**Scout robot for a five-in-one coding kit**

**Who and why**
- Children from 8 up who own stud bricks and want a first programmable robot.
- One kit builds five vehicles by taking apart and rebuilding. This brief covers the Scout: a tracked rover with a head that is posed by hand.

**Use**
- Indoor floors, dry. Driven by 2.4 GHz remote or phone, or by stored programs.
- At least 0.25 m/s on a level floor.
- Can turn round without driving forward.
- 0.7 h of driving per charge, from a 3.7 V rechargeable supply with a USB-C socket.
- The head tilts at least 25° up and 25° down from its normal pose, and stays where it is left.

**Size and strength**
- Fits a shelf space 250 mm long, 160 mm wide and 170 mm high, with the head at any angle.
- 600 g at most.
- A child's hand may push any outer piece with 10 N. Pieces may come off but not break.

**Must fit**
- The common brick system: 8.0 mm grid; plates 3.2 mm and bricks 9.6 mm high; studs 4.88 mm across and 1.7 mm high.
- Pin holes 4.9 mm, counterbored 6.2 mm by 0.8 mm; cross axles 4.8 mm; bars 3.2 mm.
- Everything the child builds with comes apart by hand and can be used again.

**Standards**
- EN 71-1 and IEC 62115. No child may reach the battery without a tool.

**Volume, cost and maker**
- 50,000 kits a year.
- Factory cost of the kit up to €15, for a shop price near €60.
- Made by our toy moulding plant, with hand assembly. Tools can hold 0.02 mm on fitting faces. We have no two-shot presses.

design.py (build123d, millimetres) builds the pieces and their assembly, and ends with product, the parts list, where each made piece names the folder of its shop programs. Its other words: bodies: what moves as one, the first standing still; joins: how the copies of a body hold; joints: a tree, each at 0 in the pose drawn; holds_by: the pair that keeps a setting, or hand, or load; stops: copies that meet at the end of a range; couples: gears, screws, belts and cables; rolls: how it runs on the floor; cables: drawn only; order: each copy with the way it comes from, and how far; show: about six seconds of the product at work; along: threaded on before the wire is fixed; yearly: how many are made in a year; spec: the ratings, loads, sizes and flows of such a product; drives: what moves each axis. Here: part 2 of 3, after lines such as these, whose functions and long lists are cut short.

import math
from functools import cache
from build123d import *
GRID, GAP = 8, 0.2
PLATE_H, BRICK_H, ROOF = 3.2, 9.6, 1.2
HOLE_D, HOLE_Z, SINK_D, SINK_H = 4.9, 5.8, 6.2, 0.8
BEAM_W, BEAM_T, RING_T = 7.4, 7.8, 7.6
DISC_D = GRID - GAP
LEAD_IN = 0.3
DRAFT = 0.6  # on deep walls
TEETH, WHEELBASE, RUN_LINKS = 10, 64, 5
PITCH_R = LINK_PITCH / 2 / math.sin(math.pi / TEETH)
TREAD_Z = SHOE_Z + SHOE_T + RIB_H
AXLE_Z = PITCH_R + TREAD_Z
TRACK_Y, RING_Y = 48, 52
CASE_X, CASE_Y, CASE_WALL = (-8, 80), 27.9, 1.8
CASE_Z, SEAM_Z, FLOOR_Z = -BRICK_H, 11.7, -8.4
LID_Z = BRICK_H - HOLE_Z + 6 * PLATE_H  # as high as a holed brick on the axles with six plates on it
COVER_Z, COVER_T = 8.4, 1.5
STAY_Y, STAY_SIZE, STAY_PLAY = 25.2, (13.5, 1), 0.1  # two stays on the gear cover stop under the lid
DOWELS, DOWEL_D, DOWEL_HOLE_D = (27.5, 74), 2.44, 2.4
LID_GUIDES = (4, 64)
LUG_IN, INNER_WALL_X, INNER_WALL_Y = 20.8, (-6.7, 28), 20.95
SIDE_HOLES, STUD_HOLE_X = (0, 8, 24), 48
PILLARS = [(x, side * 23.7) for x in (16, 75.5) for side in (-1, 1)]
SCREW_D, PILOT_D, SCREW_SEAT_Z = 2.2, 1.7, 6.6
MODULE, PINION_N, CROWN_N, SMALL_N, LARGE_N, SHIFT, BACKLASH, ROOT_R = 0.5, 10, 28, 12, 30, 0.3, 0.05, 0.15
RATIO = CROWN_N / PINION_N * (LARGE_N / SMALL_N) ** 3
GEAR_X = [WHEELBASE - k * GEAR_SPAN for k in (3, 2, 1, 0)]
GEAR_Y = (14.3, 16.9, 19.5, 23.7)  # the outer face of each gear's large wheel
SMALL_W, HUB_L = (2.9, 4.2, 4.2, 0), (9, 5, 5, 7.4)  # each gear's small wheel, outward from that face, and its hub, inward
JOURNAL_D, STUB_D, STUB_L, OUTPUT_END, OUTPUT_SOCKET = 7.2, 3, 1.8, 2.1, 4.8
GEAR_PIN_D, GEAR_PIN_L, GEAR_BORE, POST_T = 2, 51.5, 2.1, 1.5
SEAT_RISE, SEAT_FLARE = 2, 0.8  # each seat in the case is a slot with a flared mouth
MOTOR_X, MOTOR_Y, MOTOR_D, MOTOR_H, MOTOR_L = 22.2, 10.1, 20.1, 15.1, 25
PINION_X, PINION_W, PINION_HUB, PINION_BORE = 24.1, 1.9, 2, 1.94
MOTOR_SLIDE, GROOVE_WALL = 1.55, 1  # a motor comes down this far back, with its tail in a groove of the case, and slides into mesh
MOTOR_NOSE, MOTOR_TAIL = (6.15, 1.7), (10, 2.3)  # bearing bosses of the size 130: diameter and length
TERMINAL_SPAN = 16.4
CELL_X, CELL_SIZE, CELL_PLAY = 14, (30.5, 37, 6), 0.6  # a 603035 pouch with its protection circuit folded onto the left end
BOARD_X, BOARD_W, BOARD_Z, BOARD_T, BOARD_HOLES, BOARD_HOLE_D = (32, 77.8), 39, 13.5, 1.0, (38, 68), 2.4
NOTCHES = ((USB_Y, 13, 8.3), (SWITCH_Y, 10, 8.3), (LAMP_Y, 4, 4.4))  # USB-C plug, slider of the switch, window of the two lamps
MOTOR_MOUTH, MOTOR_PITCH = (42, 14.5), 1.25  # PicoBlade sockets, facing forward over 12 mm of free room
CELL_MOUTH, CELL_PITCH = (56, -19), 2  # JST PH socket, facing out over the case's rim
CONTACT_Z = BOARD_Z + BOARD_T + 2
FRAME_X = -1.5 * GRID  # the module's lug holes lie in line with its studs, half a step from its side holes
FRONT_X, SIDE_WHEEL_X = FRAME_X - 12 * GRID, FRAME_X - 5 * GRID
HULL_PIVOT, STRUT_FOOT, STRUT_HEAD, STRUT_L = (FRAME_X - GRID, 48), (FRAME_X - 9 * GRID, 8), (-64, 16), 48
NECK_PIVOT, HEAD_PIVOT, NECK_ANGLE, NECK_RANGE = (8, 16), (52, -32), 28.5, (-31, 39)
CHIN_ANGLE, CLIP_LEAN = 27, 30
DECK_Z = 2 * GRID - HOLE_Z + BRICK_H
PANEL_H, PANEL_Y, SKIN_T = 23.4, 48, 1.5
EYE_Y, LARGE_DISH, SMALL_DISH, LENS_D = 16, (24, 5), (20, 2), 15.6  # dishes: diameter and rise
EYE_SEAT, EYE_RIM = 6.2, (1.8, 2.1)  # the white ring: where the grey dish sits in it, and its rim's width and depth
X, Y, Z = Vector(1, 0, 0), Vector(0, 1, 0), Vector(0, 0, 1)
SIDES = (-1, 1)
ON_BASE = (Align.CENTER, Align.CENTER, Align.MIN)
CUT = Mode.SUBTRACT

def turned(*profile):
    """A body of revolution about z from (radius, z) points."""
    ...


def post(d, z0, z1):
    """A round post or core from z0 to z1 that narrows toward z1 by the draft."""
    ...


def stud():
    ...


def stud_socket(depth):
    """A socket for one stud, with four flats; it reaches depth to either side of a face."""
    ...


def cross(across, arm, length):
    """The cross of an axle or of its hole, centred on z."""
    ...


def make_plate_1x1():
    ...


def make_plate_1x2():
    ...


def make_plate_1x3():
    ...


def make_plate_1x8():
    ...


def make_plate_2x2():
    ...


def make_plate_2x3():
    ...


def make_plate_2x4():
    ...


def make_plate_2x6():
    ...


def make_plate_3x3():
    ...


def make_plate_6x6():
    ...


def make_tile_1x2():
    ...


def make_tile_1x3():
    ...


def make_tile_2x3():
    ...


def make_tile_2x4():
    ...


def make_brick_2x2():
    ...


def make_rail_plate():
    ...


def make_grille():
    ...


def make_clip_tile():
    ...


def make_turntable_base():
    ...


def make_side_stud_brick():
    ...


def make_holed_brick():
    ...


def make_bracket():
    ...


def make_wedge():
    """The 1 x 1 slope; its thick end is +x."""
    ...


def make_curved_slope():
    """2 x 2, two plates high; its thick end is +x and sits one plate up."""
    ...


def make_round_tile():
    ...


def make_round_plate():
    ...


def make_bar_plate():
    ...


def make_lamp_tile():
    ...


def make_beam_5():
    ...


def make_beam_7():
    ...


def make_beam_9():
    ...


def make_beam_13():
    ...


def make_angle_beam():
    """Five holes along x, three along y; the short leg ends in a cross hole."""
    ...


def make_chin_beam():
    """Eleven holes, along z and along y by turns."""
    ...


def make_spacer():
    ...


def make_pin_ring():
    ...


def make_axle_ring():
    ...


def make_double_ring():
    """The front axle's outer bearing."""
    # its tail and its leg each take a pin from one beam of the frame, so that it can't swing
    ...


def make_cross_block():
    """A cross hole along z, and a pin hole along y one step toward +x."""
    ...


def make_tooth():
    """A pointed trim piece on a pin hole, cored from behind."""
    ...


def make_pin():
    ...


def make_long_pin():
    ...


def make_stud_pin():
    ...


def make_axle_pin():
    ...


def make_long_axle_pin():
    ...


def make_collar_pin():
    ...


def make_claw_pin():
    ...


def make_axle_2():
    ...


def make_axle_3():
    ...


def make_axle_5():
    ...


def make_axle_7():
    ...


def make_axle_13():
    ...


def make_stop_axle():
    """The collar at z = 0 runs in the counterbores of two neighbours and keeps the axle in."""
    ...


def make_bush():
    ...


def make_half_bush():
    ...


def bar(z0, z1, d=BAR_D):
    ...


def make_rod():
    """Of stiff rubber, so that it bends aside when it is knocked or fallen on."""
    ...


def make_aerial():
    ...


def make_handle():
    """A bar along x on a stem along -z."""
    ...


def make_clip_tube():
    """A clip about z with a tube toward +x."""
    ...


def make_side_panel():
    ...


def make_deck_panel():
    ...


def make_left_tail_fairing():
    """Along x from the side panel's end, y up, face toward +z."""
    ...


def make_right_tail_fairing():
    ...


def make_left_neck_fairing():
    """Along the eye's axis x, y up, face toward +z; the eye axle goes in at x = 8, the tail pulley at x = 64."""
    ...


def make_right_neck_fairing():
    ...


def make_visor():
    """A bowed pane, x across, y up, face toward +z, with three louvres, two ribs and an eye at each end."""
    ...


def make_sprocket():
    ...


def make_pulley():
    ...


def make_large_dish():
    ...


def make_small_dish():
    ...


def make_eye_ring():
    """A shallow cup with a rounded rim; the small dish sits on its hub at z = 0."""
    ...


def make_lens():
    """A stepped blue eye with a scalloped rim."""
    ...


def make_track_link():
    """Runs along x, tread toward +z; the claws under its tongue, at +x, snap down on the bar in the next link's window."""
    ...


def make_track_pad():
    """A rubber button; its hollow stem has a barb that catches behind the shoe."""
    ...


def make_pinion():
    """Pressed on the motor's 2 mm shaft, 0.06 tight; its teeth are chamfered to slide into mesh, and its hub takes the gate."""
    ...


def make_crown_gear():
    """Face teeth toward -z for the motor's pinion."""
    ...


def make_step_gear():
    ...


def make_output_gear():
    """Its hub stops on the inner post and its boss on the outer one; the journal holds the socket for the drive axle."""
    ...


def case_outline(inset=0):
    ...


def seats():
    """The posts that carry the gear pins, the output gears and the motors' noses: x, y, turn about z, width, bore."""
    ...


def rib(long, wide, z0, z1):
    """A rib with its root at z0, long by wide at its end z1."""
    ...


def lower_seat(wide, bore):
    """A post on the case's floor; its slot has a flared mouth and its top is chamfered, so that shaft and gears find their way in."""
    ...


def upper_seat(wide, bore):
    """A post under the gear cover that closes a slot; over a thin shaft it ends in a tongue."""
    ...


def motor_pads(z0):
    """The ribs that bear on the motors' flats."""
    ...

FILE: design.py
def make_case():
    """A tub with two pin-hole lugs in front, slots for the motors and shafts, and two dowels for the gear cover."""
    with BuildPart() as body:
        extrude(Pos(0, 0, SEAM_Z) * case_outline(), amount=SEAM_Z - CASE_Z, dir=-Z, taper=DRAFT)
        with BuildSketch(Plane.XY.offset(SEAM_Z)):
            with Locations((FRAME_X - 3.5, 0)), GridLocations(0, CASE_Y + LUG_IN - 0.05, 1, 2):
                Rectangle(17.4, CASE_Y - LUG_IN - 0.05)
        extrude(amount=2 * GRID - 0.6, dir=-Z, taper=DRAFT)
        extrude(Pos(0, 0, SEAM_Z) * case_outline(CASE_WALL), amount=SEAM_Z - FLOOR_Z, dir=-Z, taper=DRAFT, mode=CUT)
        with Locations((sum(INNER_WALL_X) / 2, 0)), GridLocations(0, 2 * INNER_WALL_Y + POST_T, 1, 2):
            add(rib(INNER_WALL_X[1] - INNER_WALL_X[0], POST_T, FLOOR_Z, 4.2))
        add(motor_pads(FLOOR_Z))
        for x, y, turn, wide, bore in seats():
            with Locations(Location((x, y, 0), turn)):
                add(lower_seat(wide, bore))
            if abs(y) > CASE_Y - 2 * CASE_WALL:
                with Locations((x, math.copysign(CASE_Y - CASE_WALL - 0.2, y))):
                    add(rib(wide - 1, POST_T, FLOOR_Z, -bore / 2 - GAP))
        # cradles for the motors' tails, each at the foot of a groove in the wall
        with Locations((CASE_X[0] + CASE_WALL + 0.6, 0)), GridLocations(0, 2 * MOTOR_Y, 1, 2):
            add(rib(2.2, MOTOR_TAIL[0] + 3.6, FLOOR_Z, SEAT_RISE))
        with BuildSketch(Plane.YZ.offset(MOTOR_X - MOTOR_L)):
            with GridLocations(2 * MOTOR_Y, 0, 2, 1):
                r = MOTOR_TAIL[0] / 2 + 0.02
                Circle(r)
                Polygon((-r, 0), (r, 0), (r + SEAT_FLARE, SEAM_Z), (-r - SEAT_FLARE, SEAM_Z), align=None)
        grooves = extrude(amount=-GRID, mode=Mode.PRIVATE)
        add(grooves & extrude(Pos(0, 0, SEAM_Z) * case_outline(GROOVE_WALL), amount=SEAM_Z - FLOOR_Z, dir=-Z, taper=DRAFT, mode=Mode.PRIVATE), mode=CUT)
        # a web between the output gears' inner posts takes the push on an axle
        with Locations((WHEELBASE, 0)):
            add(rib(1.2, 2 * (GEAR_Y[3] - HUB_L[3] - POST_T), FLOOR_Z, -STUB_D / 2 - LEAD_IN))
        with Locations(*[(x, 0) for x in DOWELS]):
            add(post(3.8, FLOOR_Z, COVER_Z))
            add(bar(COVER_Z - 1, COVER_Z + COVER_T - 0.1, DOWEL_D))
        with Locations(*PILLARS):
            add(post(6.7, FLOOR_Z, COVER_Z))
            add(post(4.8, CASE_Z, SCREW_SEAT_Z), mode=CUT)
            Cylinder(SCREW_D / 2 + 0.1, 3 * GRID, mode=CUT)
        for side in SIDES:
            with Locations(Plane.XZ.offset(side * (CASE_Y - BEAM_T / 2))):
                with Locations(*[(x, 0) for x in SIDE_HOLES]):
                    add(outer_hole(side), mode=CUT)
                with Locations((WHEELBASE, 0)):
                    add(outer_hole(side, CASE_WALL + LEAD_IN), mode=CUT)
                with Locations((FRAME_X - GRID / 2, GRID / 2)):
                    Cylinder(1.5, GRID + 1, mode=CUT)
                    with GridLocations(GRID, GRID, 2, 2):
                        add(outer_hole(side), mode=CUT)
            with Locations(Plane.XZ.offset(side * CASE_Y)), Locations((STUD_HOLE_X, 0)):
                add(stud_socket(CASE_WALL + LEAD_IN), mode=CUT)
    return body.part


def outer_hole(side, depth=BEAM_T):
    """A pin hole that is counterbored on the outside only; an axle's collar stops on the counterbore's floor."""
    half = BEAM_T / 2
    return turned(*[(r, side * z) for r, z in ((0, half - depth), (HOLE_D / 2, half - depth), (HOLE_D / 2, half - SINK_H), (SINK_D / 2, half - SINK_H), (SINK_D / 2, half + 1), (0, half + 1))])


def make_gear_cover():
    """Pressed on two dowels, it closes the seats and holds the motors down; the board and the cell lie on top."""
    top = COVER_Z + COVER_T
    with BuildPart() as body:
        extrude(Pos(0, 0, COVER_Z) * case_outline(CASE_WALL + GAP), amount=COVER_T, dir=Z)
        add(motor_pads(COVER_Z))
        for x, y, turn, wide, bore in seats():
            with Locations(Location((x, y, 0), turn)):
                add(upper_seat(wide, bore))
        # forks behind the motors keep them forward, in mesh
        with Locations(*[Location((MOTOR_X - MOTOR_L - POST_T / 2 + 0.05, side * MOTOR_Y, 0), 90) for side in SIDES]):
            add(upper_seat(MOTOR_TAIL[0] + 3.6, MOTOR_TAIL[0] + 0.04))
        with Locations(*[(x, 0) for x in DOWELS]):
            Cylinder(DOWEL_HOLE_D / 2, 3 * GRID, mode=CUT)
        with Locations(*[(x, 0) for x in BOARD_HOLES]):
            add(post(4.6, top, BOARD_Z))
            add(post(4.6, COVER_Z, 5))
            Cylinder(PILOT_D / 2, 4 * GRID, mode=CUT)
        with Locations((BOARD_X[1] - 2, 0), (BOARD_X[0] + 18, 0)), GridLocations(0, BOARD_W - 2, 1, 2):
            add(rib(3, 1.2, top, BOARD_Z))
        # stays over the step gears' shafts pass the teeth's lift on to the lid, and keep the cell's leads off the seam
        with Locations((sum(GEAR_X[1:3]) / 2, 0)), GridLocations(0, 2 * STAY_Y, 1, 2):
            add(rib(*STAY_SIZE, top, LID_Z - SKIN_T - STAY_PLAY))
        with Locations((CELL_X, 0)):
            with GridLocations(CELL_SIZE[0] + CELL_PLAY + 1.2, 0, 2, 1):
                add(rib(1.2, 12, top, top + 2.5))
            with GridLocations(0, CELL_SIZE[1] + CELL_PLAY + 1.2, 1, 2):
                add(rib(12, 1.2, top, top + 2.5))
        with Locations(*PILLARS):
            Cylinder(SCREW_D / 2 + 0.1, 3 * GRID, mode=CUT)
        # notches for the motors' leads
        with Locations((CASE_X[0] + CASE_WALL, 0, COVER_Z)), GridLocations(0, 2 * MOTOR_Y, 1, 2), GridLocations(0, TERMINAL_SPAN, 1, 2):
            Box(6, 2.2, GRID, mode=CUT)
    return body.part


@cache
def lid_guide(ceiling):
    """A rib on the lid's wall, at x = 0, whose chamfered end reaches past the seam and locates the lid in the case."""
    tip = SEAM_Z - 1.5
    with BuildPart() as body:
        with BuildSketch(Plane.XZ):
            Polygon((0.5, ceiling), (0.5, SEAM_Z), (-0.05, SEAM_Z), (-0.06, tip + 0.7), (-0.6, tip), (-1.6, tip), (-1.8, ceiling), align=None)
        extrude(amount=1, both=True)
        add(rib(GRID, 1, ceiling, tip), mode=Mode.INTERSECT)
    return body.part


def make_lid():
    """Studded on top; four screws from below draw it down on the gear cover and the case."""
    ceiling, foot = LID_Z - SKIN_T, COVER_Z + COVER_T
    with BuildPart() as body:
        extrude(Pos(0, 0, SEAM_Z) * case_outline(), amount=LID_Z - SEAM_Z, dir=Z, taper=DRAFT)
        extrude(Pos(0, 0, SEAM_Z) * case_outline(CASE_WALL), amount=ceiling - SEAM_Z, dir=Z, taper=DRAFT, mode=CUT)
        for x, y in PILLARS:
            with Locations((x, y)):
                add(post(4.8, ceiling, foot))
                with Locations((0, math.copysign(1.8, y))):
                    add(rib(3.2, 2.4, ceiling, SEAM_Z))
                add(post(PILOT_D + 0.1, foot, foot + 9), mode=CUT)
        for side in SIDES:
            with Locations(*[Location((x, side * (CASE_Y - CASE_WALL), 0), 90 * side) for x in LID_GUIDES]):
                add(lid_guide(ceiling))
        with Locations((CELL_X, 0)), GridLocations(0, 12, 1, 2):
            add(rib(20, 1.2, ceiling, foot + CELL_SIZE[2] + 1.4))
        with Locations((sum(CASE_X) / 2, 0, LID_Z)), GridLocations(GRID, GRID, 11, 7):
            add(stud())
        for y, wide, high in NOTCHES:
            with Locations((CASE_X[1] - 1, y)):
                add(rib(4, wide, SEAM_Z - 1, SEAM_Z + high), mode=CUT)
    return body.part


def make_board():
    with BuildPart() as body:
        with BuildSketch():
            with Locations((sum(BOARD_X) / 2, 0)):
                Rectangle(BOARD_X[1] - BOARD_X[0], BOARD_W)
            with Locations(*[(x, 0) for x in BOARD_HOLES]):
                Circle(BOARD_HOLE_D / 2, mode=CUT)
        extrude(amount=BOARD_T)
    return body.part


def make_motor():
    """Size 130: the can with its bearing bosses and two terminals; the shaft points along +z from the front face."""
    with BuildPart() as body:
        with BuildSketch():
            Circle(MOTOR_D / 2)
            Rectangle(MOTOR_D, MOTOR_H, mode=Mode.INTERSECT)
        extrude(amount=-MOTOR_L)
        Cylinder(MOTOR_NOSE[0] / 2, MOTOR_NOSE[1], align=ON_BASE)
        with Locations((0, 0, -MOTOR_L - MOTOR_TAIL[1])):
            Cylinder(MOTOR_TAIL[0] / 2, MOTOR_TAIL[1], align=ON_BASE)
        with Locations((0, 0, -MOTOR_L - 0.7)), GridLocations(TERMINAL_SPAN, 0, 2, 1):
            Box(0.4, 1.6, 1.4)
        add(turned((0, -26), (1.03, -26), (1.03, -20), (6.6, -20), (6.6, -3), (1.03, -3), (1.03, 2), (0, 2)), mode=CUT)
    return body.part


def make_motor_rotor():
    return turned((0, -25.8), (1, -25.8), (1, -19.8), (6.2, -19.8), (6.2, -3.2), (1, -3.2), (1, 7.3), (0.8, 7.5), (0, 7.5))


def make_gear_pin():
    r = GEAR_PIN_D / 2
    return turned((0, 0), (r - GAP, 0), (r, GAP), (r, GEAR_PIN_L - GAP), (r - GAP, GEAR_PIN_L), (0, GEAR_PIN_L))


def make_cell():
    with BuildPart() as body:
        Box(*CELL_SIZE, align=ON_BASE)
        fillet(body.edges().filter_by(Axis.Y), 1.5)
    return body.part


def make_cell_pad():
    with BuildPart() as body:
        Box(22, 18, 2, align=ON_BASE)
    return body.part


@cache
def tapping_screw(length):
    r = SCREW_D / 2
    with BuildPart() as body:
        add(turned((0, -length), (0.2, -length), (r, 1.8 - length), (r, 0), (2.1, 0), (2.1, 1), (1.4, 1.8), (0, 1.8)))
        with Locations((0, 0, 1.8)):
            add(cross(2.2, 0.5, 2), mode=CUT)
    return body.part


def make_case_screw():
    return tapping_screw(9.5)


def make_board_screw():
    return tapping_screw(6.5)


# ================================================================ the build
places, bodies, joins, steps = {}, {"frame": []}, [], []


def at(frame, x, y, z, up=Z, along=None):
    """A place in a frame: the piece's z points up, its x along."""
    along = along or (Y if abs(up.X) > 0.99 else X)
    return frame * Plane((x, y, z), x_dir=along, z_dir=up).location


def way(place, direction):
    return (place * Pos(direction)).position - place.position


def fitting(name, come, travel, then):
    return {"put": [name], "path": [list(come * travel), list(then)]} if then else {"put": [name], "from": list(come), "travel": travel}


def put(piece, place, on=(), come=None, travel=GRID + 2, body=None, join="press", then=None):
    """Adds a copy, joined to those that it goes on; it comes along its own z unless come says otherwise."""
    places.setdefault(piece, []).append(place)
    name = f"{piece}-{len(places[piece])}"
    joins.extend([name, other, join] for other in on)
    bodies.setdefault(body or "frame", []).append(name)
    steps.append(fitting(name, come or way(place, Z), travel, then))
    return name


def group(name, first, come, travel, then=None):
    """The steps from number first on are built aside, and put in as one."""
    steps[first:] = [{"group": name, "steps": steps[first:]}, fitting("@" + name, come, travel, then)]


def corner(frame, x, y, z, long, short):
    return at(frame, x, y, z, long.cross(short), long)


def hull_pitch():
    """The strut between chassis and hull sets how far the nose dips."""
    arm, base = math.hypot(*STRUT_HEAD), math.dist(HULL_PIVOT, STRUT_FOOT)
    spread = math.acos((arm**2 + base**2 - STRUT_L**2) / (2 * arm * base))
    return math.degrees(math.atan2(STRUT_HEAD[1], -STRUT_HEAD[0]) + math.atan2(HULL_PIVOT[1] - STRUT_FOOT[1], HULL_PIVOT[0] - STRUT_FOOT[0]) - spread)


def level(base, k):
    return base + k * PLATE_H


CHASSIS = Pos(0, 0, AXLE_Z)
HULL = CHASSIS * Location((HULL_PIVOT[0], 0, HULL_PIVOT[1]), (0, -hull_pitch(), 0))
HEAD = HULL * Location((NECK_PIVOT[0], 0, NECK_PIVOT[1]), (0, NECK_ANGLE, 0)) * Pos(-HEAD_PIVOT[0], 0, -HEAD_PIVOT[1])
HAND = {-1: "left", 1: "right"}
part = {}


def strut(s):
    low, high = (CHASSIS * Pos(STRUT_FOOT[0], 8 * s, STRUT_FOOT[1])).position, (HULL * Pos(STRUT_HEAD[0], 8 * s, STRUT_HEAD[1])).position
    return Plane((low + high) / 2, x_dir=high - low, z_dir=-s * Y).location


def build_module():
    """Output gears and shafts are lowered into their slots one by one, and the step gears roll into mesh as they come down; the motors slide into mesh."""
    part["case"] = put("Case", CHASSIS)
    for s in SIDES:
        part["output", s] = put("Output gear", at(CHASSIS, WHEELBASE, s * GEAR_Y[3], 0, s * Y), come=Z, travel=25, body=f"{HAND[s]} drive")
    for k, piece, gear in ((0, "Crown gear", "crown"), (2, "Step gear", "third"), (1, "Step gear", "second")):
        first = len(steps)
        put("Gear pin", at(CHASSIS, GEAR_X[k], -GEAR_PIN_L / 2, 0, Y))
        for s in SIDES:
            part[gear, s] = put(piece, at(CHASSIS, GEAR_X[k], s * GEAR_Y[k], 0, s * Y), travel=22, body=f"{HAND[s]} {gear} gear")
        group(f"{gear} shaft", first, Z, 25)
    for s in SIDES:
        first, motor = len(steps), at(CHASSIS, MOTOR_X, s * MOTOR_Y, 0, X)
        part["motor", s] = put("Motor", motor)
        part["rotor", s] = put("Motor rotor", motor, body=f"{HAND[s]} rotor")
        steps[-2]["put"] += steps.pop()["put"]
        part["pinion", s] = put("Pinion", at(CHASSIS, PINION_X, s * MOTOR_Y, 0, X), [part["rotor", s]], body=f"{HAND[s]} rotor")
        group(f"{HAND[s]} motor", first, -X, MOTOR_SLIDE, 25 * Z)
    put("Gear cover", CHASSIS, [part["case"]], travel=20)
    put("Board", at(CHASSIS, 0, 0, BOARD_Z))
    for x in BOARD_HOLES:
        put("Board screw", at(CHASSIS, x, 0, BOARD_Z + BOARD_T))
    cell = put("Cell", at(CHASSIS, CELL_X, 0, COVER_Z + COVER_T))
    put("Cell pad", at(CHASSIS, CELL_X, 0, COVER_Z + COVER_T + CELL_SIZE[2]), [cell], join="glue")
    part["lid"] = put("Lid", CHASSIS, travel=15)
    for x, y in PILLARS:
        put("Case screw", at(CHASSIS, x, y, SCREW_SEAT_Z, -Z), travel=28)


def build_frame():
    """Two beams a side run forward from the module's lugs; uprights and a strut on their inner faces carry the hull."""
    # the inner beams and their pins
    rear, ahead, rows = FRAME_X - GRID, -60 * X, (0, GRID)
    for s in SIDES:
        for z in rows:
            part["long pin", s, z] = put("Long pin", at(CHASSIS, rear, 20 * s, z, -s * Y), [part["case"]], travel=7.9, then=ahead)
            part["lug pin", s, z] = put("Pin", at(CHASSIS, FRAME_X, 20 * s, z, -s * Y), [part["case"]], travel=7.9, then=30 * Z)
    for s in SIDES:
        for z in rows:
            part["sill", s, z] = put("Beam 13", at(CHASSIS, FRAME_X - 6 * GRID, 16 * s, z, -s * Y), [part["long pin", s, z], part["lug pin", s, z]], travel=16, then=2 * ahead)
    for s in SIDES:
        inward, mid = dict(travel=7.9, then=60 * Z), FRAME_X - 7 * GRID
        pins = [put("Pin", at(CHASSIS, mid, 12 * s, z, -s * Y), [part["sill", s, z]], **inward) for z in rows]
        foot = put("Pin", at(CHASSIS, STRUT_FOOT[0], 12 * s, STRUT_FOOT[1], -s * Y), [part["sill", s, GRID]], **inward)
        part["upright", s] = put("Beam 7", at(CHASSIS, rear, 8 * s, 24, -s * Y, Z), [part["long pin", s, z] for z in rows], **inward)
        pillar = put("Beam 5", at(CHASSIS, mid, 8 * s, 16, -s * Y, Z), pins, **inward)
        part["strut", s] = put("Beam 7", strut(s), [foot], **inward)
        pins = [put("Pin", at(CHASSIS, x, 12 * s, 32, s * Y), [on]) for x, on in ((rear, part["upright", s]), (mid, pillar))]
        top = put("Beam 9", at(CHASSIS, FRAME_X - 4 * GRID, 16 * s, 32, s * Y), pins)
        # flank: a studded plate with a grille and a round plate
        pins = [put("Stud pin", at(CHASSIS, FRAME_X - k * GRID, 20 * s, 32, s * Y), [top]) for k in (2, 6)]
        flank = put("Plate 2x6", at(CHASSIS, FRAME_X - 3.5 * GRID, 20 * s, 28, s * Y), pins)
        put("Grille", at(CHASSIS, FRAME_X - 2.5 * GRID, level(20, 1) * s, 24, s * Y), [flank])
        put("Round plate black", at(CHASSIS, FRAME_X - 4 * GRID, level(20, 1) * s, 32, s * Y), [flank])
        part["tooth pin", s] = put("Long pin", at(CHASSIS, FRAME_X, 20 * s, 32, s * Y), [top])
        put("Spacer", at(CHASSIS, FRAME_X, 24 * s, 32, s * Y), [part["tooth pin", s]], travel=18)


def build_wheels():
    side_axle = put("Axle 13", at(CHASSIS, SIDE_WHEEL_X, 0, GRID, Y), travel=75, body="side wheels")
    for s in SIDES:
        out, hand = s * Y, HAND[s]
        put("Bush", at(CHASSIS, SIDE_WHEEL_X, 24.1 * s, GRID, out), [side_axle], travel=34, body="side wheels")
        put("Sprocket grey", at(CHASSIS, SIDE_WHEEL_X, 40 * s, GRID, out), [side_axle], travel=22, body="side wheels")
        put("Pulley white", at(CHASSIS, SIDE_WHEEL_X, 46 * s, GRID, out), [side_axle], body="side wheels")
        # front wheel: its axle runs in the lower beam and in a ring that is pinned to both beams, between two bushes
        front = f"{hand} front wheel"
        ring_pins = [put("Pin", at(CHASSIS, FRONT_X + GRID + z, 20 * s, z, out), [part["sill", s, z]]) for z in (0, GRID)]
        part["bearing", s] = put("Double ring", at(CHASSIS, FRONT_X, 24 * s, 0, Y, -X), ring_pins, come=out)
        part["front axle", s] = shaft = put("Axle 7 steel", at(CHASSIS, FRONT_X, 32 * s, 0, out), travel=26, body=front)
        put("Bush", at(CHASSIS, FRONT_X, 8 * s, 0, -out), [shaft], travel=7.9, then=-20 * X, body=front)
        put("Bush", at(CHASSIS, FRONT_X, 32 * s, 0, out), [shaft], travel=34, body=front)
        put("Large dish grey", at(CHASSIS, FRONT_X, 46.8 * s, 0, -out), [shaft], come=out, travel=22, body=front)
        # long track: a beam on the module's side keeps both axles in by their collars
        axles = {"idler": put("Stop axle lime", at(CHASSIS, 0, 28 * s, 0, out), body=f"{hand} idler"), "drive": put("Stop axle", at(CHASSIS, WHEELBASE, 28 * s, 0, out), [part["output", s]], body=f"{hand} drive")}
        pins = [put("Pin", at(CHASSIS, x, 28 * s, 0, out), [part["case"]]) for x in SIDE_HOLES[1:]]
        pins.append(put("Stud pin blue", at(CHASSIS, STUD_HOLE_X, 28 * s, 0, -out), [part["case"]], come=out))
        put("Beam 9", at(CHASSIS, WHEELBASE / 2, 32 * s, 0, out), pins, travel=30)
        for role, x, along in (("idler", 0, Z), ("drive", WHEELBASE, X)):
            put("Bush", at(CHASSIS, x, 40.1 * s, 0, out), [axles[role]], travel=22, body=f"{hand} {role}")
            part[role, s] = put("Sprocket", at(CHASSIS, x, TRACK_Y * s, 0, out, along), [axles[role]], travel=18, body=f"{hand} {role}")
            put("Half bush black", at(CHASSIS, x, (TRACK_Y + 6) * s, 0, out), [axles[role]], body=f"{hand} {role}")


def build_bumper():
    face, front_studs, top_studs = FRONT_X - GRID / 2, [], []
    for s in SIDES:
        for x, up, ends in ((FRONT_X, -X, front_studs), (FRONT_X + GRID, Z, top_studs)):
            ring = put("Pin ring", at(CHASSIS, x, 8 * s, GRID, up, s * Y), [part["sill", s, GRID]], come=-s * Y, travel=7.9, then=20 * Z)
            ends.append(put("Stud pin", at(CHASSIS, x, 8 * s, GRID, up, s * Y) * Pos(0, 0, GRID / 2), [ring]))
    put("Tile 2x3", at(CHASSIS, FRONT_X + GRID / 2, 0, 1.5 * GRID, Z, Y), top_studs)
    plate = put("Plate 3x3", at(CHASSIS, face, 0, 0, -X), front_studs)
    put("Tile 1x3 white", at(CHASSIS, level(face, -1), 0, 0, -X, Z), [plate])
    for s in SIDES:
        put("Grille", at(CHASSIS, level(face, -1), 12 * s, 0, -X), [plate])
        put("Bar plate black", at(CHASSIS, level(face, -1), 8 * s, GRID, -X, s * Y), [plate])
        put("Bar plate white", at(CHASSIS, level(face, -1), 8 * s, -GRID, -X, s * Y), [plate])
        put("Tooth", at(CHASSIS, FRONT_X - GRID, 24 * s, 0, -X, s * Y), [part["bearing", s]])


def build_rear_deck():
    lid, middle, end = part["lid"], [], []
    for s in SIDES:
        base = put("Plate 2x6", at(CHASSIS, 16, 20 * s, LID_Z), [lid])
        squares = [put("Plate 2x2", at(CHASSIS, x, 20 * s, level(LID_Z, 1)), [base]) for x in (0, 16, 32)]
        front = put("Plate 2x2", at(CHASSIS, 0, 20 * s, level(LID_Z, 2)), squares[:1])
        stack = put("Plate 1x2", at(CHASSIS, 56, 24 * s, LID_Z), [lid])
        stack = put("Plate 1x1", at(CHASSIS, 60, 24 * s, level(LID_Z, 1)), [stack])
        stack = put("Plate 1x2", at(CHASSIS, 56, 24 * s, level(LID_Z, 2)), [stack])
        part["deck rail", s] = put("Plate 1x8 dark", at(CHASSIS, 32, 24 * s, level(LID_Z, 3)), [front, stack])
        stack = put("Brick 2x2", at(CHASSIS, 56, 12 * s, LID_Z), [lid])
        middle.append(put("Plate 2x2", at(CHASSIS, 56, 12 * s, level(LID_Z, 3)), [stack]))
        put("Tile 1x2 lime", at(CHASSIS, 56, 16 * s, level(LID_Z, 4)), middle[-1:])
        stack = put("Side stud brick", at(CHASSIS, 68, 20 * s, LID_Z, Z, Y), [lid])
        put("Grille", at(CHASSIS, 68 + DISC_D / 2, 20 * s, LID_Z + HOLE_Z, X), [stack])
        end.append(put("Plate 1x3", at(CHASSIS, 68, 16 * s, level(LID_Z, 3), Z, Y), [stack]))
        put("Tile 1x2", at(CHASSIS, 68, 20 * s, level(LID_Z, 4), Z, Y), end[-1:])
    put("Tile 2x3", at(CHASSIS, 56, 0, level(LID_Z, 4), Z, Y), middle)
    put("Tile 1x3", at(CHASSIS, 68, 0, level(LID_Z, 4), Z, Y), end)


def build_neck():
    """From left to right: angle beam, neck beam, the head's post on its friction pin, neck beam, angle beam."""
    # the pivot lies between the side panels
    pivots = {s: put("Axle pin", at(HULL, 0, 12 * s, 0, s * Y), [part["upright", s]]) for s in SIDES}
    part["inner", -1] = put("Angle beam dark", corner(HULL, 0, -16, 16, -X, -Z), [pivots[-1]], come=-Y)
    pins = [put("Pin", at(HULL, x, -12, 16, Y), [part["inner", -1]]) for x in (-16, 0)]
    cheek = put("Beam 5", at(HULL, -8, -8, 16, Y), pins)
    part["neck pin"] = put("Long pin", at(HULL, NECK_PIVOT[0], -4, NECK_PIVOT[1], Y), [cheek])
    part["post"] = put("Angle beam dark", corner(HEAD, HEAD_PIVOT[0], 0, 0, -Z, -X), come=Y, travel=18, body="head")
    cheek = put("Beam 5", at(HULL, -8, 8, 16, Y), [part["neck pin"]])
    pins = [put("Pin", at(HULL, x, 12, 16, Y), [cheek]) for x in (-16, 0)]
    part["inner", 1] = put("Angle beam dark", corner(HULL, 0, 16, 16, -X, -Z), [pivots[1], *pins], come=Y)


def build_head():
    head, studs = dict(body="head"), []
    for s, z in ((-1, -GRID), (1, -2 * GRID)):
        ring = put("Pin ring", at(HEAD, HEAD_PIVOT[0], 8 * s, z, -X, -s * Y), [part["post"]], come=s * Y, **head)
        studs.append(put("Stud pin", at(HEAD, 48, 8 * s, z, -X), [ring], **head))
    chin = put("Plate 2x3", at(HEAD, 48, 0, -12, -X), studs, **head)
    for s in SIDES:
        put("Grille", at(HEAD, level(48, -1), 8 * s, -12, -X, Z), [chin], **head)
        put("Clip tile", at(HEAD, level(48, -1), 0, -12 + 4 * s, -X, Z), [chin], **head)
    tie = put("Long pin", at(HEAD, 44, -4, 0, Y), [part["post"]], come=-Y, travel=18, **head)
    put("Axle 3", at(HEAD, 36, 0, 0, Y), [part["post"]], travel=18, **head)
    for s in SIDES:
        y, forward = EYE_Y * s, way(HEAD, -X)
        cheek = put("Beam 5 lime", at(HEAD, 52, 8 * s, 0, s * Y), [tie], **head)
        pins = [put("Axle pin", at(HEAD, x, 12 * s, 0, s * Y), [cheek], **head) for x in (52, 68)]
        fairing = put(f"{HAND[s].title()} neck fairing", at(HEAD, 24, y, 0, -Y), pins, come=s * Y, **head)
        shaft = put("Axle 5", at(HEAD, 20.7, y, 0, -X), [fairing], **head)
        put("Bush", at(HEAD, 28, y, 0, -X), [shaft], travel=34, **head)
        put("Bush", at(HEAD, 20.2, y, 0, -X), [shaft], travel=26, **head)
        part["eye", s] = put("Large dish lime", at(HEAD, 15.3, y, 0, -X), [shaft], travel=18, **head)
        put("Eye ring", at(HEAD, EYE_SEAT, y, 0, -X), [shaft], **head)
        put("Small dish", at(HEAD, EYE_SEAT, y, 0, -X), [shaft], **head)
        put("Lens", at(HEAD, EYE_SEAT - SMALL_DISH[1], y, 0, -X), [shaft], **head)
        for x in (44, 60):
            put("Claw pin", at(HEAD, x, y, 5.4), [fairing], **head)
        socket = put("Collar pin", at(HEAD, 76, y, BEAM_T / 2), [fairing], **head)
        put("Aerial", at(HEAD, 76, y, BEAM_T / 2 + 3), [socket], **head)
        shaft = put("Axle 2", at(HEAD, 88, y, 0, X), [fairing], **head)
        put("Half bush black", at(HEAD, 90, y, 0, X), [shaft], **head)
        part["tail", s] = put("Pulley", at(HEAD, 94, y, 0, X), [shaft], **head)


def build_hull():
    """Layer by layer from the middle outward: holed brick, angle beams, rail and side panel."""
    # the layers behind the side panels
    tilt, chin_pins, cross_pins = math.radians(CHIN_ANGLE), [], []
    down, back = Vector(math.sin(tilt), 0, -math.cos(tilt)), Vector(math.cos(tilt), 0, math.sin(tilt))
    for s in SIDES:
        seat = Pos((strut(s) * Pos(2 * GRID, 0, -GRID)).position) * Rot(0, -hull_pitch(), 0)
        ring = put("Pin ring", at(seat, 0, 0, 0, -X, -s * Y), [part["strut", s]], come=s * Y)
        cross_pins.append(put("Pin", at(seat, -GRID / 2, 0, 0, -X), [ring]))
    put("Beam 5 grey", at(seat, -GRID, -2 * GRID, 0, -X), cross_pins)
    for s in SIDES:
        out = s * Y
        strut_pin = put("Long pin", at(HULL, STRUT_HEAD[0], 12 * s, STRUT_HEAD[1], out), [part["strut", s]])
        put("Spacer", at(HULL, STRUT_HEAD[0], 16 * s, STRUT_HEAD[1], out), [strut_pin], travel=18)
        rear_pins = [put("Long pin", at(HULL, x, 20 * s, 16, out), [part["inner", s]]) for x in (-32, -24)]
        part["brick", s] = put("Holed brick", at(HULL, -44, 24 * s, DECK_Z - BRICK_H), [strut_pin, *rear_pins], come=out, travel=18)
        front_pin = put("Axle pin", at(HULL, -72, 28 * s, 16, out), [part["brick", s]])
        first = len(steps)
        front = put("Angle beam dark", corner(HULL, -72, 32 * s, 0, X, Z), [front_pin])
        stub = put("Long axle pin", at(HULL, -72, 28 * s, 0, -out, down), [front])
        hanger = put("Cross block", at(HULL, -72, 16 * s, 0, -out, down), [stub])
        chin_pins.append(put("Pin grey", at(HULL, *(Vector(-72, 16 * s, 0) + down * GRID - back * GRID / 2), -back, Y), [hanger]))
        group(f"{HAND[s]} chin hanger", first, out, 30)
        outer = put("Angle beam dark", corner(HULL, -32, 32 * s, 16, X, -Z), rear_pins, come=out)
        rail_pins = [put("Pin", at(HULL, -56, 36 * s, 0, out), [front]), put("Axle pin", at(HULL, -32, 36 * s, 0, -out), [outer], come=out)]
        rail = put("Beam 13", at(HULL, -24, 40 * s, 0, out), rail_pins)
        ring = put("Pin ring", at(HULL, -16, 40 * s, 16, Z, -out), [outer], come=out)
        deck_pin = put("Pin", at(HULL, -16, 40 * s, 20), [ring])
        pins = [put(piece, at(HULL, x, 44 * s, 0, out), [rail]) for piece, x in (("Pin grey", -64), ("Pin blue", 0))]
        locator = put("Stud pin", at(HULL, 16, 44 * s, 0, out), [rail])
        first = len(steps)
        part["panel", s] = side_panel = put("Side panel", at(HULL, -32, PANEL_Y * s, 8, out, -s * X), pins)
        dowel = put("Axle 2", at(HULL, 12, PANEL_Y * s, 16, X), [side_panel])
        fairing = put(f"{HAND[s].title()} tail fairing", at(HULL, 12, PANEL_Y * s, 16, -Y), [dowel, locator], come=way(HULL, X))
        group(f"{HAND[s]} side", first, out, 12)
        # the deck panel lies between a cross block and a ring, and ends in a rod
        first, aft = len(steps), way(HULL, X)
        deck = put("Deck panel", at(HULL, 16, 40 * s, 24))
        dowel = put("Axle 2", at(HULL, -12, 32 * s, 24, -X), [deck])
        put("Cross block black", at(HULL, -16, 32 * s, 24, -X, out), [dowel, deck_pin])
        rod_pin = put("Axle pin", at(HULL, 44, PANEL_Y * s, 24, -X), [deck], come=aft)
        put("Axle ring black", at(HULL, 48, PANEL_Y * s, 24, X, -Z), [rod_pin, fairing])
        group(f"{HAND[s]} deck", first, way(HULL, Z), 10)
        put("Rod", at(HULL, 45.2, PANEL_Y * s, 24, X), [rod_pin])
        first = len(steps)
        ring = put("Axle ring black", at(HULL, -16, PANEL_Y * s, 24, -X, -Z), [side_panel])
        lamp_pin = put("Pin blue", at(HULL, -20, PANEL_Y * s, 24, -X), [ring])
        put("Spacer white", at(HULL, -24, PANEL_Y * s, 24, -X), [lamp_pin])
        group(f"{HAND[s]} lamp", first, way(HULL, Z), 10)
        socket = put("Collar pin", at(HULL, 0, PANEL_Y * s, 24 + BEAM_T / 2), [deck])
        put("Aerial", at(HULL, 0, PANEL_Y * s, 27 + BEAM_T / 2), [socket])
        # trim on the side: lime slope, grille and round plate at the rear, handle and clip in front
        skin = PANEL_Y + GRID / 2
        studs = [put("Stud pin", at(HULL, x, skin * s, 16, out), [on]) for x, on in ((-64, side_panel), (0, side_panel), (24, fairing))]
        plate = put("Plate 2x3 black", at(HULL, 16, skin * s, 20, out), studs[2:])
        put("Curved slope lime", at(HULL, 4, skin * s, 20, out), [plate, studs[1]])
        put("Grille", at(HULL, 16, level(skin, 1) * s, 20, out, Z), [plate])
        put("Round plate black", at(HULL, 24, level(skin, 1) * s, 24, out), [plate])
        handle = put("Handle", at(HULL, -64, (skin + 3.8) * s, 16, out), studs[:1])
        lean = Vector(0, s * math.sin(math.radians(CLIP_LEAN)), math.cos(math.radians(CLIP_LEAN)))
        put("Clip tube", at(HULL, -68.4, (skin + 3.8) * s, 16, X, lean), [handle], come=way(HULL, -X))
    put("Chin beam", at(HULL, *(Vector(-72, 0, 0) + (down - back) * GRID), down, Y), chin_pins, come=way(HULL, -back))


def build_nose():
    forward, rings = way(HULL, -X), {}
    for s in SIDES:
        for piece, z in (("Axle ring black", 0), ("Axle ring white", 16)):
            put(piece, at(HULL, -80, PANEL_Y * s, z), [part["panel", s]], come=forward)
    visor = put("Visor", at(HULL, -80, 0, 8, -X, -Y), travel=16)
    for s in SIDES:
        put("Axle 3", at(HULL, -80, PANEL_Y * s, 8), [visor], travel=26)


def build_deck():
    """Four layers of plates on the holed bricks; the brow's lamps sit on four brackets."""

    def lay(piece, x, y, k, on, along=X):
        return put(piece, at(HULL, x, y, level(DECK_Z, k), Z, along), on)

    floor = {s: lay("Plate 6x6 dark", -60, 28 * s, 0, [part["brick", s]]) for s in SIDES}
    step = {s: lay("Plate 2x4 dark", -28, 20 * s, 0, [part["brick", s]], Y) for s in SIDES}
    ties = {x: lay("Plate 2x3", x, 0, 1, list((step if x > -36 else floor).values()), Y) for x in (-76, -60, -44, -28)}
    lay("Tile 1x2 clear blue", -84, 0, 2, [ties[-76]])
    lay("Tile 1x2 clear blue", -68, 0, 2, [ties[-76], ties[-60]])
    for x, on in ((-52, [ties[-60], ties[-44]]), (-28, [ties[-28]])):
        plate = lay("Plate 2x3", x, 0, 2, on, Y)
        lay("Plate 1x2", x, 0, 3, [plate])
        for s in SIDES:
            lay("Turntable base", x, 12 * s, 3, [plate])
    face = -80 - GRID / 2 - SKIN_T
    for s in SIDES:
        brow = lay("Plate 2x4", -76, 28 * s, 1, [floor[s]], Y)
        lay("Plate 1x1 white", -80, 48 * s, 1, [floor[s]])
        lay("Turntable base white", -60, 44 * s, 1, [floor[s]])
        lay("Grille", -76, 24 * s, 2, [brow])
        for y, under, lamps in ((12, [brow, ties[-76]], (("Wedge", Z), ("Bar plate white", s * Y))), (36, [brow], (("Lamp tile", Z), ("Round tile", Z)))):
            bracket = lay("Bracket", -80, y * s, 2, under, -Y)
            lay("Curved slope", -76, y * s, 2, [bracket, *under], -X)
            for (piece, along), side in zip(lamps, SIDES):
                put(piece, at(HULL, face, (y + 4 * side) * s, level(DECK_Z, 3) - GRID / 2, -X, along), [bracket])
        stack = lay("Plate 2x4", -44, 36 * s, 1, [floor[s]], Y)
        lay("Tile 2x4 lime", -44, 36 * s, 3, [lay("Plate 2x3", -44, 32 * s, 2, [stack], Y), lay("Rail plate", -44, 48 * s, 2, [stack], -s * X)], Y)
        stack = lay("Plate 1x2", -28, 24 * s, 2, [lay("Plate 2x2", -28, 28 * s, 1, [step[s]])])
        part["head rest", s] = lay("Clip tile", -32, 24 * s, 3, [stack])


def hinges(x, start, count):
    """The hinge points of a track on the sprocket at x, clockwise as seen from the left."""
    return [Vector(x, 0, 0) + Vector(PITCH_R, 0, 0).rotate(Axis.Y, k * 360 / TEETH - start) for k in range(count)]


def straight(a, b):
    return [a + (b - a) * k / RUN_LINKS for k in range(1, RUN_LINKS)]


def close_track(points, y, body=None, pads=False):
    links = []
    for k, (a, b) in reversed(list(enumerate(zip(points, points[1:] + points[:1])))):
        place = CHASSIS * Pos(0, y, 0) * Plane((a + b) / 2, x_dir=b - a, z_dir=(b - a).cross(Y)).location
        links.append(put("Track link", place, links[-1:], travel=5, body=body, join="snap"))
        if pads:
            part.setdefault(("tyre", body), []).append(put("Track pad", place * Pos(0, -GRID * (-1) ** k, TREAD_Z), links[-1:], body=body, join="snap"))
    joins.append([links[0], links[-1], "snap"])
    return links


def build_tracks():
    """Each long track is a closed chain of 21 links whose bars lie in the notches of both sprockets."""
    front, rear = hinges(0, 270, TEETH // 2 + 1), hinges(WHEELBASE, 108, TEETH // 2 + 2)
    for s in SIDES:
        part["track", s] = close_track(front + straight(front[-1], rear[0]) + rear + straight(rear[-1], front[0]), TRACK_Y * s)
        put("Tooth black", at(CHASSIS, FRAME_X, 32 * s, 32, s * Y), [part["tooth pin", s]])


def build_rings():
    """Ten padded links are closed round a sprocket, which is then pushed on its axle."""
    for s in SIDES:
        first, shaft, wheel = len(steps), part["front axle", s], f"{HAND[s]} front wheel"
        put("Sprocket", at(CHASSIS, FRONT_X, RING_Y * s, 0, s * Y, Z), [shaft], body=wheel)
        part["ring", s] = close_track(hinges(FRONT_X, 90, TEETH), RING_Y * s, wheel, pads=True)
        group(wheel, first, s * Y, 40)
        put("Half bush black", at(CHASSIS, FRONT_X, (RING_Y + 6) * s, 0, s * Y), [shaft], travel=16, body=wheel)


for stage in (build_module, build_frame, build_wheels, build_tracks, build_bumper, build_rear_deck, build_neck, build_head, build_hull, build_nose, build_deck, build_rings):
    stage()


def copies(piece, shape):
    return [place * shape for place in places[piece]]


if __name__ == "__main__":
    assembly = Compound(children=[
        *copies("Case", make_case()),  # Case
        *copies("Gear pin", make_gear_pin()),  # Gear pin
        *copies("Crown gear", make_crown_gear()),  # Crown gear
        *copies("Step gear", make_step_gear()),  # Step gear
        *copies("Output gear", make_output_gear()),  # Output gear
        *copies("Motor", make_motor()),  # Motor
        *copies("Motor rotor", make_motor_rotor()),  # Motor rotor
        *copies("Pinion", make_pinion()),  # Pinion
        *copies("Gear cover", make_gear_cover()),  # Gear cover
        *copies("Board", make_board()),  # Board
        *copies("Board screw", make_board_screw()),  # Board screw
        *copies("Cell", make_cell()),  # Cell
        *copies("Cell pad", make_cell_pad()),  # Cell pad
        *copies("Lid", make_lid()),  # Lid
        *copies("Case screw", make_case_screw()),  # Case screw
        *copies("Long pin", make_long_pin()),  # Long pin
        *copies("Pin", make_pin()),  # Pin
        *copies("Beam 13", make_beam_13()),  # Beam 13
        *copies("Beam 7", make_beam_7()),  # Beam 7
        *copies("Beam 5", make_beam_5()),  # Beam 5
        *copies("Beam 9", make_beam_9()),  # Beam 9
        *copies("Stud pin", make_stud_pin()),  # Stud pin
        *copies("Plate 2x6", make_plate_2x6()),  # Plate 2x6
        *copies("Grille", make_grille()),  # Grille
        *copies("Round plate black", make_round_plate()),  # Round plate black
        *copies("Spacer", make_spacer()),  # Spacer
        *copies("Axle 13", make_axle_13()),  # Axle 13
        *copies("Bush", make_bush()),  # Bush
        *copies("Sprocket grey", make_sprocket()),  # Sprocket grey
        *copies("Pulley white", make_pulley()),  # Pulley white
        *copies("Double ring", make_double_ring()),  # Double ring
        *copies("Axle 7 steel", make_axle_7()),  # Axle 7 steel
        *copies("Large dish grey", make_large_dish()),  # Large dish grey
        *copies("Stop axle lime", make_stop_axle()),  # Stop axle lime
        *copies("Stop axle", make_stop_axle()),  # Stop axle
        *copies("Stud pin blue", make_stud_pin()),  # Stud pin blue
        *copies("Sprocket", make_sprocket()),  # Sprocket
        *copies("Half bush black", make_half_bush()),  # Half bush black
        *copies("Track link", make_track_link()),  # Track link
        *copies("Tooth black", make_tooth()),  # Tooth black
        *copies("Pin ring", make_pin_ring()),  # Pin ring
        *copies("Tile 2x3", make_tile_2x3()),  # Tile 2x3
        *copies("Plate 3x3", make_plate_3x3()),  # Plate 3x3
        *copies("Tile 1x3 white", make_tile_1x3()),  # Tile 1x3 white

        *copies("Bar plate black", make_bar_plate()),  # Bar plate black
        *copies("Bar plate white", make_bar_plate()),  # Bar plate white
        *copies("Tooth", make_tooth()),  # Tooth
        *copies("Plate 2x2", make_plate_2x2()),  # Plate 2x2
        *copies("Plate 1x2", make_plate_1x2()),  # Plate 1x2
        *copies("Plate 1x1", make_plate_1x1()),  # Plate 1x1
        *copies("Plate 1x8 dark", make_plate_1x8()),  # Plate 1x8 dark
        *copies("Brick 2x2", make_brick_2x2()),  # Brick 2x2
        *copies("Tile 1x2 lime", make_tile_1x2()),  # Tile 1x2 lime
        *copies("Side stud brick", make_side_stud_brick()),  # Side stud brick
        *copies("Plate 1x3", make_plate_1x3()),  # Plate 1x3
        *copies("Tile 1x2", make_tile_1x2()),  # Tile 1x2
        *copies("Tile 1x3", make_tile_1x3()),  # Tile 1x3
        *copies("Axle pin", make_axle_pin()),  # Axle pin
        *copies("Angle beam dark", make_angle_beam()),  # Angle beam dark
        *copies("Plate 2x3", make_plate_2x3()),  # Plate 2x3
        *copies("Clip tile", make_clip_tile()),  # Clip tile
        *copies("Axle 3", make_axle_3()),  # Axle 3
        *copies("Beam 5 lime", make_beam_5()),  # Beam 5 lime
        *copies("Left neck fairing", make_left_neck_fairing()),  # Left neck fairing
        *copies("Axle 5", make_axle_5()),  # Axle 5
        *copies("Large dish lime", make_large_dish()),  # Large dish lime
        *copies("Eye ring", make_eye_ring()),  # Eye ring
        *copies("Small dish", make_small_dish()),  # Small dish
        *copies("Lens", make_lens()),  # Lens
        *copies("Claw pin", make_claw_pin()),  # Claw pin
        *copies("Collar pin", make_collar_pin()),  # Collar pin
        *copies("Aerial", make_aerial()),  # Aerial
        *copies("Axle 2", make_axle_2()),  # Axle 2
        *copies("Pulley", make_pulley()),  # Pulley
        *copies("Right neck fairing", make_right_neck_fairing()),  # Right neck fairing
        *copies("Beam 5 grey", make_beam_5()),  # Beam 5 grey
        *copies("Holed brick", make_holed_brick()),  # Holed brick
        *copies("Long axle pin", make_long_axle_pin()),  # Long axle pin
        *copies("Cross block", make_cross_block()),  # Cross block
        *copies("Pin grey", make_pin()),  # Pin grey
        *copies("Pin blue", make_pin()),  # Pin blue
        *copies("Side panel", make_side_panel()),  # Side panel
        *copies("Left tail fairing", make_left_tail_fairing()),  # Left tail fairing
        *copies("Deck panel", make_deck_panel()),  # Deck panel
        *copies("Cross block black", make_cross_block()),  # Cross block black
        *copies("Axle ring black", make_axle_ring()),  # Axle ring black
        *copies("Rod", make_rod()),  # Rod
        *copies("Spacer white", make_spacer()),  # Spacer white
        *copies("Plate 2x3 black", make_plate_2x3()),  # Plate 2x3 black
        *copies("Curved slope lime", make_curved_slope()),  # Curved slope lime
        *copies("Handle", make_handle()),  # Handle
        *copies("Clip tube", make_clip_tube()),  # Clip tube
        *copies("Right tail fairing", make_right_tail_fairing()),  # Right tail fairing
        *copies("Chin beam", make_chin_beam()),  # Chin beam
        *copies("Axle ring white", make_axle_ring()),  # Axle ring white
        *copies("Visor", make_visor()),  # Visor
        *copies("Plate 6x6 dark", make_plate_6x6()),  # Plate 6x6 dark
        *copies("Plate 2x4 dark", make_plate_2x4()),  # Plate 2x4 dark
        *copies("Tile 1x2 clear blue", make_tile_1x2()),  # Tile 1x2 clear blue
        *copies("Turntable base", make_turntable_base()),  # Turntable base
        *copies("Plate 2x4", make_plate_2x4()),  # Plate 2x4
        *copies("Plate 1x1 white", make_plate_1x1()),  # Plate 1x1 white
        *copies("Turntable base white", make_turntable_base()),  # Turntable base white
        *copies("Bracket", make_bracket()),  # Bracket
        *copies("Curved slope", make_curved_slope()),  # Curved slope
        *copies("Wedge", make_wedge()),  # Wedge
        *copies("Lamp tile", make_lamp_tile()),  # Lamp tile
        *copies("Round tile", make_round_tile()),  # Round tile
        *copies("Rail plate", make_rail_plate()),  # Rail plate
        *copies("Tile 2x4 lime", make_tile_2x4()),  # Tile 2x4 lime
        *copies("Track pad", make_track_pad()),  # Track pad
    ])

ABS, ACETAL, PC, TPE = "ABS", "acetal (POM)", "PC", "TPE"
GREY, DARK, BLACK, WHITE = "#a9aaac plastic", "#55575a plastic", "#1c1c1e plastic", "#f0f0f0 plastic"
LIME, BLUE, SKY_BLUE = "#8cc61e plastic", "#1560d0 plastic", "#28a4ec plastic"
CLEAR_GREEN, CLEAR_BLUE = "clear #2fd80a plastic", "clear #1090f0 plastic"
MOTOR = "brushed DC motor size 130, 3 to 6 V, 9600 rpm at 3.7 V, 3.5 mN m and 1.1 A at stall, shaft 2 x 7.5, with 100 nF suppressor"
MOTOR_RPM, MOTOR_STALL, GEAR_EFFICIENCY = 9600, 0.0035, 0.65
STALL = MOTOR_STALL * RATIO * GEAR_EFFICIENCY
STALL_AMPS, PEAK_AMPS = 1.1, 0.75  # of the bare motor, and behind its bridge, shunt and fuse


def moulded(folder, material, finish):
    return {"folder": folder, "material": material, "finish": finish}


def hinge(name, x, y, z=0, axis=Y):
    return {"name": name, "type": "hinge", "on": "frame", "moves": name, "at": [x, y, AXLE_Z + z], "axis": list(axis)}


def side_joints(s):
    hand = HAND[s]
    gears = [hinge(f"{hand} {gear} gear", x, y * s) for gear, x, y in zip(("crown", "second", "third"), GEAR_X, GEAR_Y)]
    wheels = [hinge(f"{hand} drive", WHEELBASE, TRACK_Y * s), hinge(f"{hand} idler", 0, TRACK_Y * s), hinge(f"{hand} front wheel", FRONT_X, RING_Y * s)]
    return [*wheels, *gears, hinge(f"{hand} rotor", MOTOR_X, MOTOR_Y * s, axis=X)]


def side_couples(s):
    hand, stage = HAND[s], -LARGE_N / SMALL_N
    return [
        {"follows": f"{hand} third gear", "drive": f"{hand} drive", "ratio": stage, "between": [part["third", s], part["output", s]]},
        {"follows": f"{hand} second gear", "drive": f"{hand} third gear", "ratio": stage, "between": [part["second", s], part["third", s]]},
        {"follows": f"{hand} crown gear", "drive": f"{hand} second gear", "ratio": stage, "between": [part["crown", s], part["second", s]]},
        {"follows": f"{hand} rotor", "drive": f"{hand} crown gear", "ratio": s * CROWN_N / PINION_N, "between": [part["pinion", s], part["crown", s]]},
        *[{"follows": f"{hand} idler", "drive": f"{hand} drive", "between": [part["idler", s], part["drive", s]], "belt": link} for link in part["track", s]],
    ]


def side_wheels(s):
    front = f"{HAND[s]} front wheel"
    return [front, *part["tyre", front], *part["ring", s]], [f"{HAND[s]} drive", part["drive", s]]


def lead(colour, *points):
    return {"d": 0.9, "finish": f"{colour} plastic", "through": [["frame", [x, y, AXLE_Z + z], list(heading)] for (x, y, z), heading in points]}


def motor_lead(s, side):
    """From a terminal at the motor's rear, up through a notch in the gear cover and over the cell to its socket."""
    rear, rise, lane = MOTOR_X - MOTOR_L - 1.2, (MOTOR_Y + TERMINAL_SPAN / 2 * side) * s, (MOTOR_MOUTH[1] + side * MOTOR_PITCH / 2) * s
    return lead("red" if side > 0 else "black", ((rear, rise, 0.8), Z), ((rear, rise, 13), Z), ((CELL_X - 8, lane, LID_Z - 4), X), ((MOTOR_MOUTH[0], lane, CONTACT_Z), X))


def cell_lead(colour, side):
    """From the cell's left end, along the lid's wall and into the socket at the board's edge."""
    (x, y), lane, start = CELL_MOUTH, -23.5 - side * 0.6, CELL_X + 10 - side
    return lead(colour, ((start, -CELL_SIZE[1] / 2, 14), -Y), ((start + 6, lane, 14.5), X), ((x - 5, lane, CONTACT_Z), X), ((x + side * CELL_PITCH / 2, y, CONTACT_Z), Y))


def run(turns):
    return {"left drive": -360 * turns, "right drive": -360 * turns}


product = {
    "name": "Five-in-one brick robot, Scout form",
    "yearly": 50000,
    "pieces": {
        "Case": moulded("case", ABS, DARK),
        "Gear pin": {"bought": "ground steel shaft 2 h8 x 51.5", "finish": "steel", "material": "mild steel S235", "grams": 1.2},
        "Crown gear": moulded("crown_gear", ACETAL, WHITE),
        "Step gear": moulded("step_gear", ACETAL, WHITE),
        "Output gear": moulded("output_gear", ACETAL, WHITE),
        "Motor": {"bought": MOTOR, "finish": "zinc steel", "material": "mild steel S235", "grams": 11},
        "Motor rotor": {"bought": MOTOR, "finish": "steel", "material": "mild steel S235", "grams": 6},
        "Pinion": moulded("pinion", ACETAL, WHITE),
        "Gear cover": moulded("gear_cover", ABS, DARK),
        "Board": {"folder": "board", "material": "FR4", "finish": "green plastic"},
        "Board screw": {"bought": "TAPPING 2.2x6.5"},
        "Cell": {"bought": "lithium polymer cell 603035, 3.7 V 600 mAh, 2.2 A at most, 37 long with protection circuit and thermistor cut-out of its own", "finish": "aluminium", "grams": 12},
        "Cell pad": {"bought": "self-adhesive foam pad 22 x 18 x 2", "finish": "black rubber", "material": "foam", "grams": 0.1},
        "Lid": moulded("lid", ABS, DARK),
        "Case screw": {"bought": "TAPPING 2.2x9.5"},
        "Long pin": moulded("long_pin", ACETAL, BLACK),
        "Pin": moulded("pin", ACETAL, BLACK),
        "Beam 13": moulded("beam_13", ABS, GREY),
        "Beam 7": moulded("beam_7", ABS, GREY),
        "Beam 5": moulded("beam_5", ABS, DARK),
        "Beam 9": moulded("beam_9", ABS, DARK),
        "Stud pin": moulded("stud_pin", ACETAL, GREY),
        "Plate 2x6": moulded("plate_2x6", ABS, GREY),
        "Grille": moulded("grille", ABS, GREY),
        "Round plate black": moulded("round_plate", ABS, BLACK),
        "Spacer": moulded("spacer", ABS, DARK),
        "Axle 13": moulded("axle_13", ACETAL, DARK),
        "Bush": moulded("bush", ABS, GREY),
        "Sprocket grey": moulded("sprocket", ABS, GREY),
        "Pulley white": moulded("pulley", ABS, WHITE),
        "Double ring": moulded("double_ring", ACETAL, BLUE),
        "Axle 7 steel": {"bought": "drawn steel cross profile 4.8 with arms of 1.86, cut to 55.4, ends chamfered, zinc-plated", "finish": "zinc steel", "material": "mild steel S235", "grams": 6},
        "Large dish grey": moulded("large_dish", ABS, GREY),
        "Stop axle lime": moulded("stop_axle", ACETAL, LIME),
        "Stop axle": moulded("stop_axle", ACETAL, GREY),
        "Stud pin blue": moulded("stud_pin", ACETAL, BLUE),
        "Sprocket": moulded("sprocket", ABS, LIME),
        "Half bush black": moulded("half_bush", ABS, BLACK),
        "Track link": moulded("track_link", ACETAL, BLACK),
        "Tooth black": moulded("tooth", ABS, BLACK),
        "Pin ring": moulded("pin_ring", ACETAL, GREY),
        "Tile 2x3": moulded("tile_2x3", ABS, GREY),
        "Plate 3x3": moulded("plate_3x3", ABS, GREY),
        "Tile 1x3 white": moulded("tile_1x3", ABS, WHITE),
        "Bar plate black": moulded("bar_plate", ABS, BLACK),
        "Bar plate white": moulded("bar_plate", ABS, WHITE),
        "Tooth": moulded("tooth", ABS, GREY),
        "Plate 2x2": moulded("plate_2x2", ABS, GREY),
        "Plate 1x2": moulded("plate_1x2", ABS, GREY),
        "Plate 1x1": moulded("plate_1x1", ABS, GREY),
        "Plate 1x8 dark": moulded("plate_1x8", ABS, DARK),
        "Brick 2x2": moulded("brick_2x2", ABS, GREY),
        "Tile 1x2 lime": moulded("tile_1x2", ABS, LIME),
        "Side stud brick": moulded("side_stud_brick", ABS, GREY),
        "Plate 1x3": moulded("plate_1x3", ABS, GREY),
        "Tile 1x2": moulded("tile_1x2", ABS, GREY),
        "Tile 1x3": moulded("tile_1x3", ABS, GREY),
        "Axle pin": moulded("axle_pin", ACETAL, GREY),
        "Angle beam dark": moulded("angle_beam", ABS, DARK),
        "Plate 2x3": moulded("plate_2x3", ABS, GREY),
        "Clip tile": moulded("clip_tile", ABS, GREY),
        "Axle 3": moulded("axle_3", ACETAL, GREY),
        "Beam 5 lime": moulded("beam_5", ABS, LIME),
        "Left neck fairing": moulded("left_neck_fairing", ABS, GREY),
        "Axle 5": moulded("axle_5", ACETAL, GREY),
        "Large dish lime": moulded("large_dish", ABS, LIME),
        "Eye ring": moulded("eye_ring", ABS, WHITE),
        "Small dish": moulded("small_dish", ABS, GREY),
        "Lens": moulded("lens", PC, SKY_BLUE),
        "Claw pin": moulded("claw_pin", ACETAL, BLACK),
        "Collar pin": moulded("collar_pin", ACETAL, BLACK),
        "Aerial": moulded("aerial", ACETAL, WHITE),
        "Axle 2": moulded("axle_2", ACETAL, GREY),
        "Pulley": moulded("pulley", ABS, GREY),
        "Right neck fairing": moulded("right_neck_fairing", ABS, GREY),
        "Beam 5 grey": moulded("beam_5", ABS, GREY),
        "Holed brick": moulded("holed_brick", ABS, DARK),
        "Long axle pin": moulded("long_axle_pin", ACETAL, GREY),
        "Cross block": moulded("cross_block", ABS, GREY),
        "Pin grey": moulded("pin", ACETAL, GREY),
        "Pin blue": moulded("pin", ACETAL, BLUE),
        "Side panel": moulded("side_panel", ABS, GREY),
        "Left tail fairing": moulded("left_tail_fairing", ABS, GREY),
        "Deck panel": moulded("deck_panel", ABS, GREY),
        "Cross block black": moulded("cross_block", ABS, BLACK),
        "Axle ring black": moulded("axle_ring", ACETAL, BLACK),
        "Rod": moulded("rod", TPE, WHITE),
        "Spacer white": moulded("spacer", ABS, WHITE),
        "Plate 2x3 black": moulded("plate_2x3", ABS, BLACK),
        "Curved slope lime": moulded("curved_slope", ABS, LIME),
        "Handle": moulded("handle", ABS, WHITE),
        "Clip tube": moulded("clip_tube", ABS, BLACK),
        "Right tail fairing": moulded("right_tail_fairing", ABS, GREY),
        "Chin beam": moulded("chin_beam", ABS, GREY),
        "Axle ring white": moulded("axle_ring", ACETAL, WHITE),
        "Visor": moulded("visor", PC, CLEAR_GREEN),
        "Plate 6x6 dark": moulded("plate_6x6", ABS, DARK),
        "Plate 2x4 dark": moulded("plate_2x4", ABS, DARK),
        "Tile 1x2 clear blue": moulded("tile_1x2", ABS, CLEAR_BLUE),
        "Turntable base": moulded("turntable_base", ABS, GREY),
        "Plate 2x4": moulded("plate_2x4", ABS, GREY),
        "Plate 1x1 white": moulded("plate_1x1", ABS, WHITE),
        "Turntable base white": moulded("turntable_base", ABS, WHITE),
        "Bracket": moulded("bracket", ABS, GREY),
        "Curved slope": moulded("curved_slope", ABS, GREY),
        "Wedge": moulded("wedge", ABS, WHITE),
        "Lamp tile": moulded("lamp_tile", ABS, WHITE),
        "Round tile": moulded("round_tile", ABS, WHITE),
        "Rail plate": moulded("rail_plate", ABS, GREY),
        "Tile 2x4 lime": moulded("tile_2x4", ABS, LIME),
        "Track pad": moulded("track_pad", TPE, DARK),
    },
    "bodies": bodies,
    # A pin grips by its ribs, and an axle is pinched by nibs; each pin's lip also clicks into the far counterbore and cams out again
    "joins": joins,
    "joints": [
        *side_joints(-1),
        *side_joints(1),
        hinge("side wheels", SIDE_WHEEL_X, 0, GRID),
        {"name": "neck", "type": "hinge", "on": "frame", "moves": "head", "at": list((HULL * Pos(NECK_PIVOT[0], 0, NECK_PIVOT[1])).position), "axis": list(Y), "range": list(NECK_RANGE), "holds_by": [part["neck pin"], part["post"]]},
    ],
    "stops": [
        {"joint": "neck", "at": NECK_RANGE[0], "between": [part["eye", -1], part["head rest", -1]]},
        {"joint": "neck", "at": NECK_RANGE[1], "between": [part["tail", -1], part["deck rail", -1]]},
    ],
    "couples": side_couples(-1) + side_couples(1),
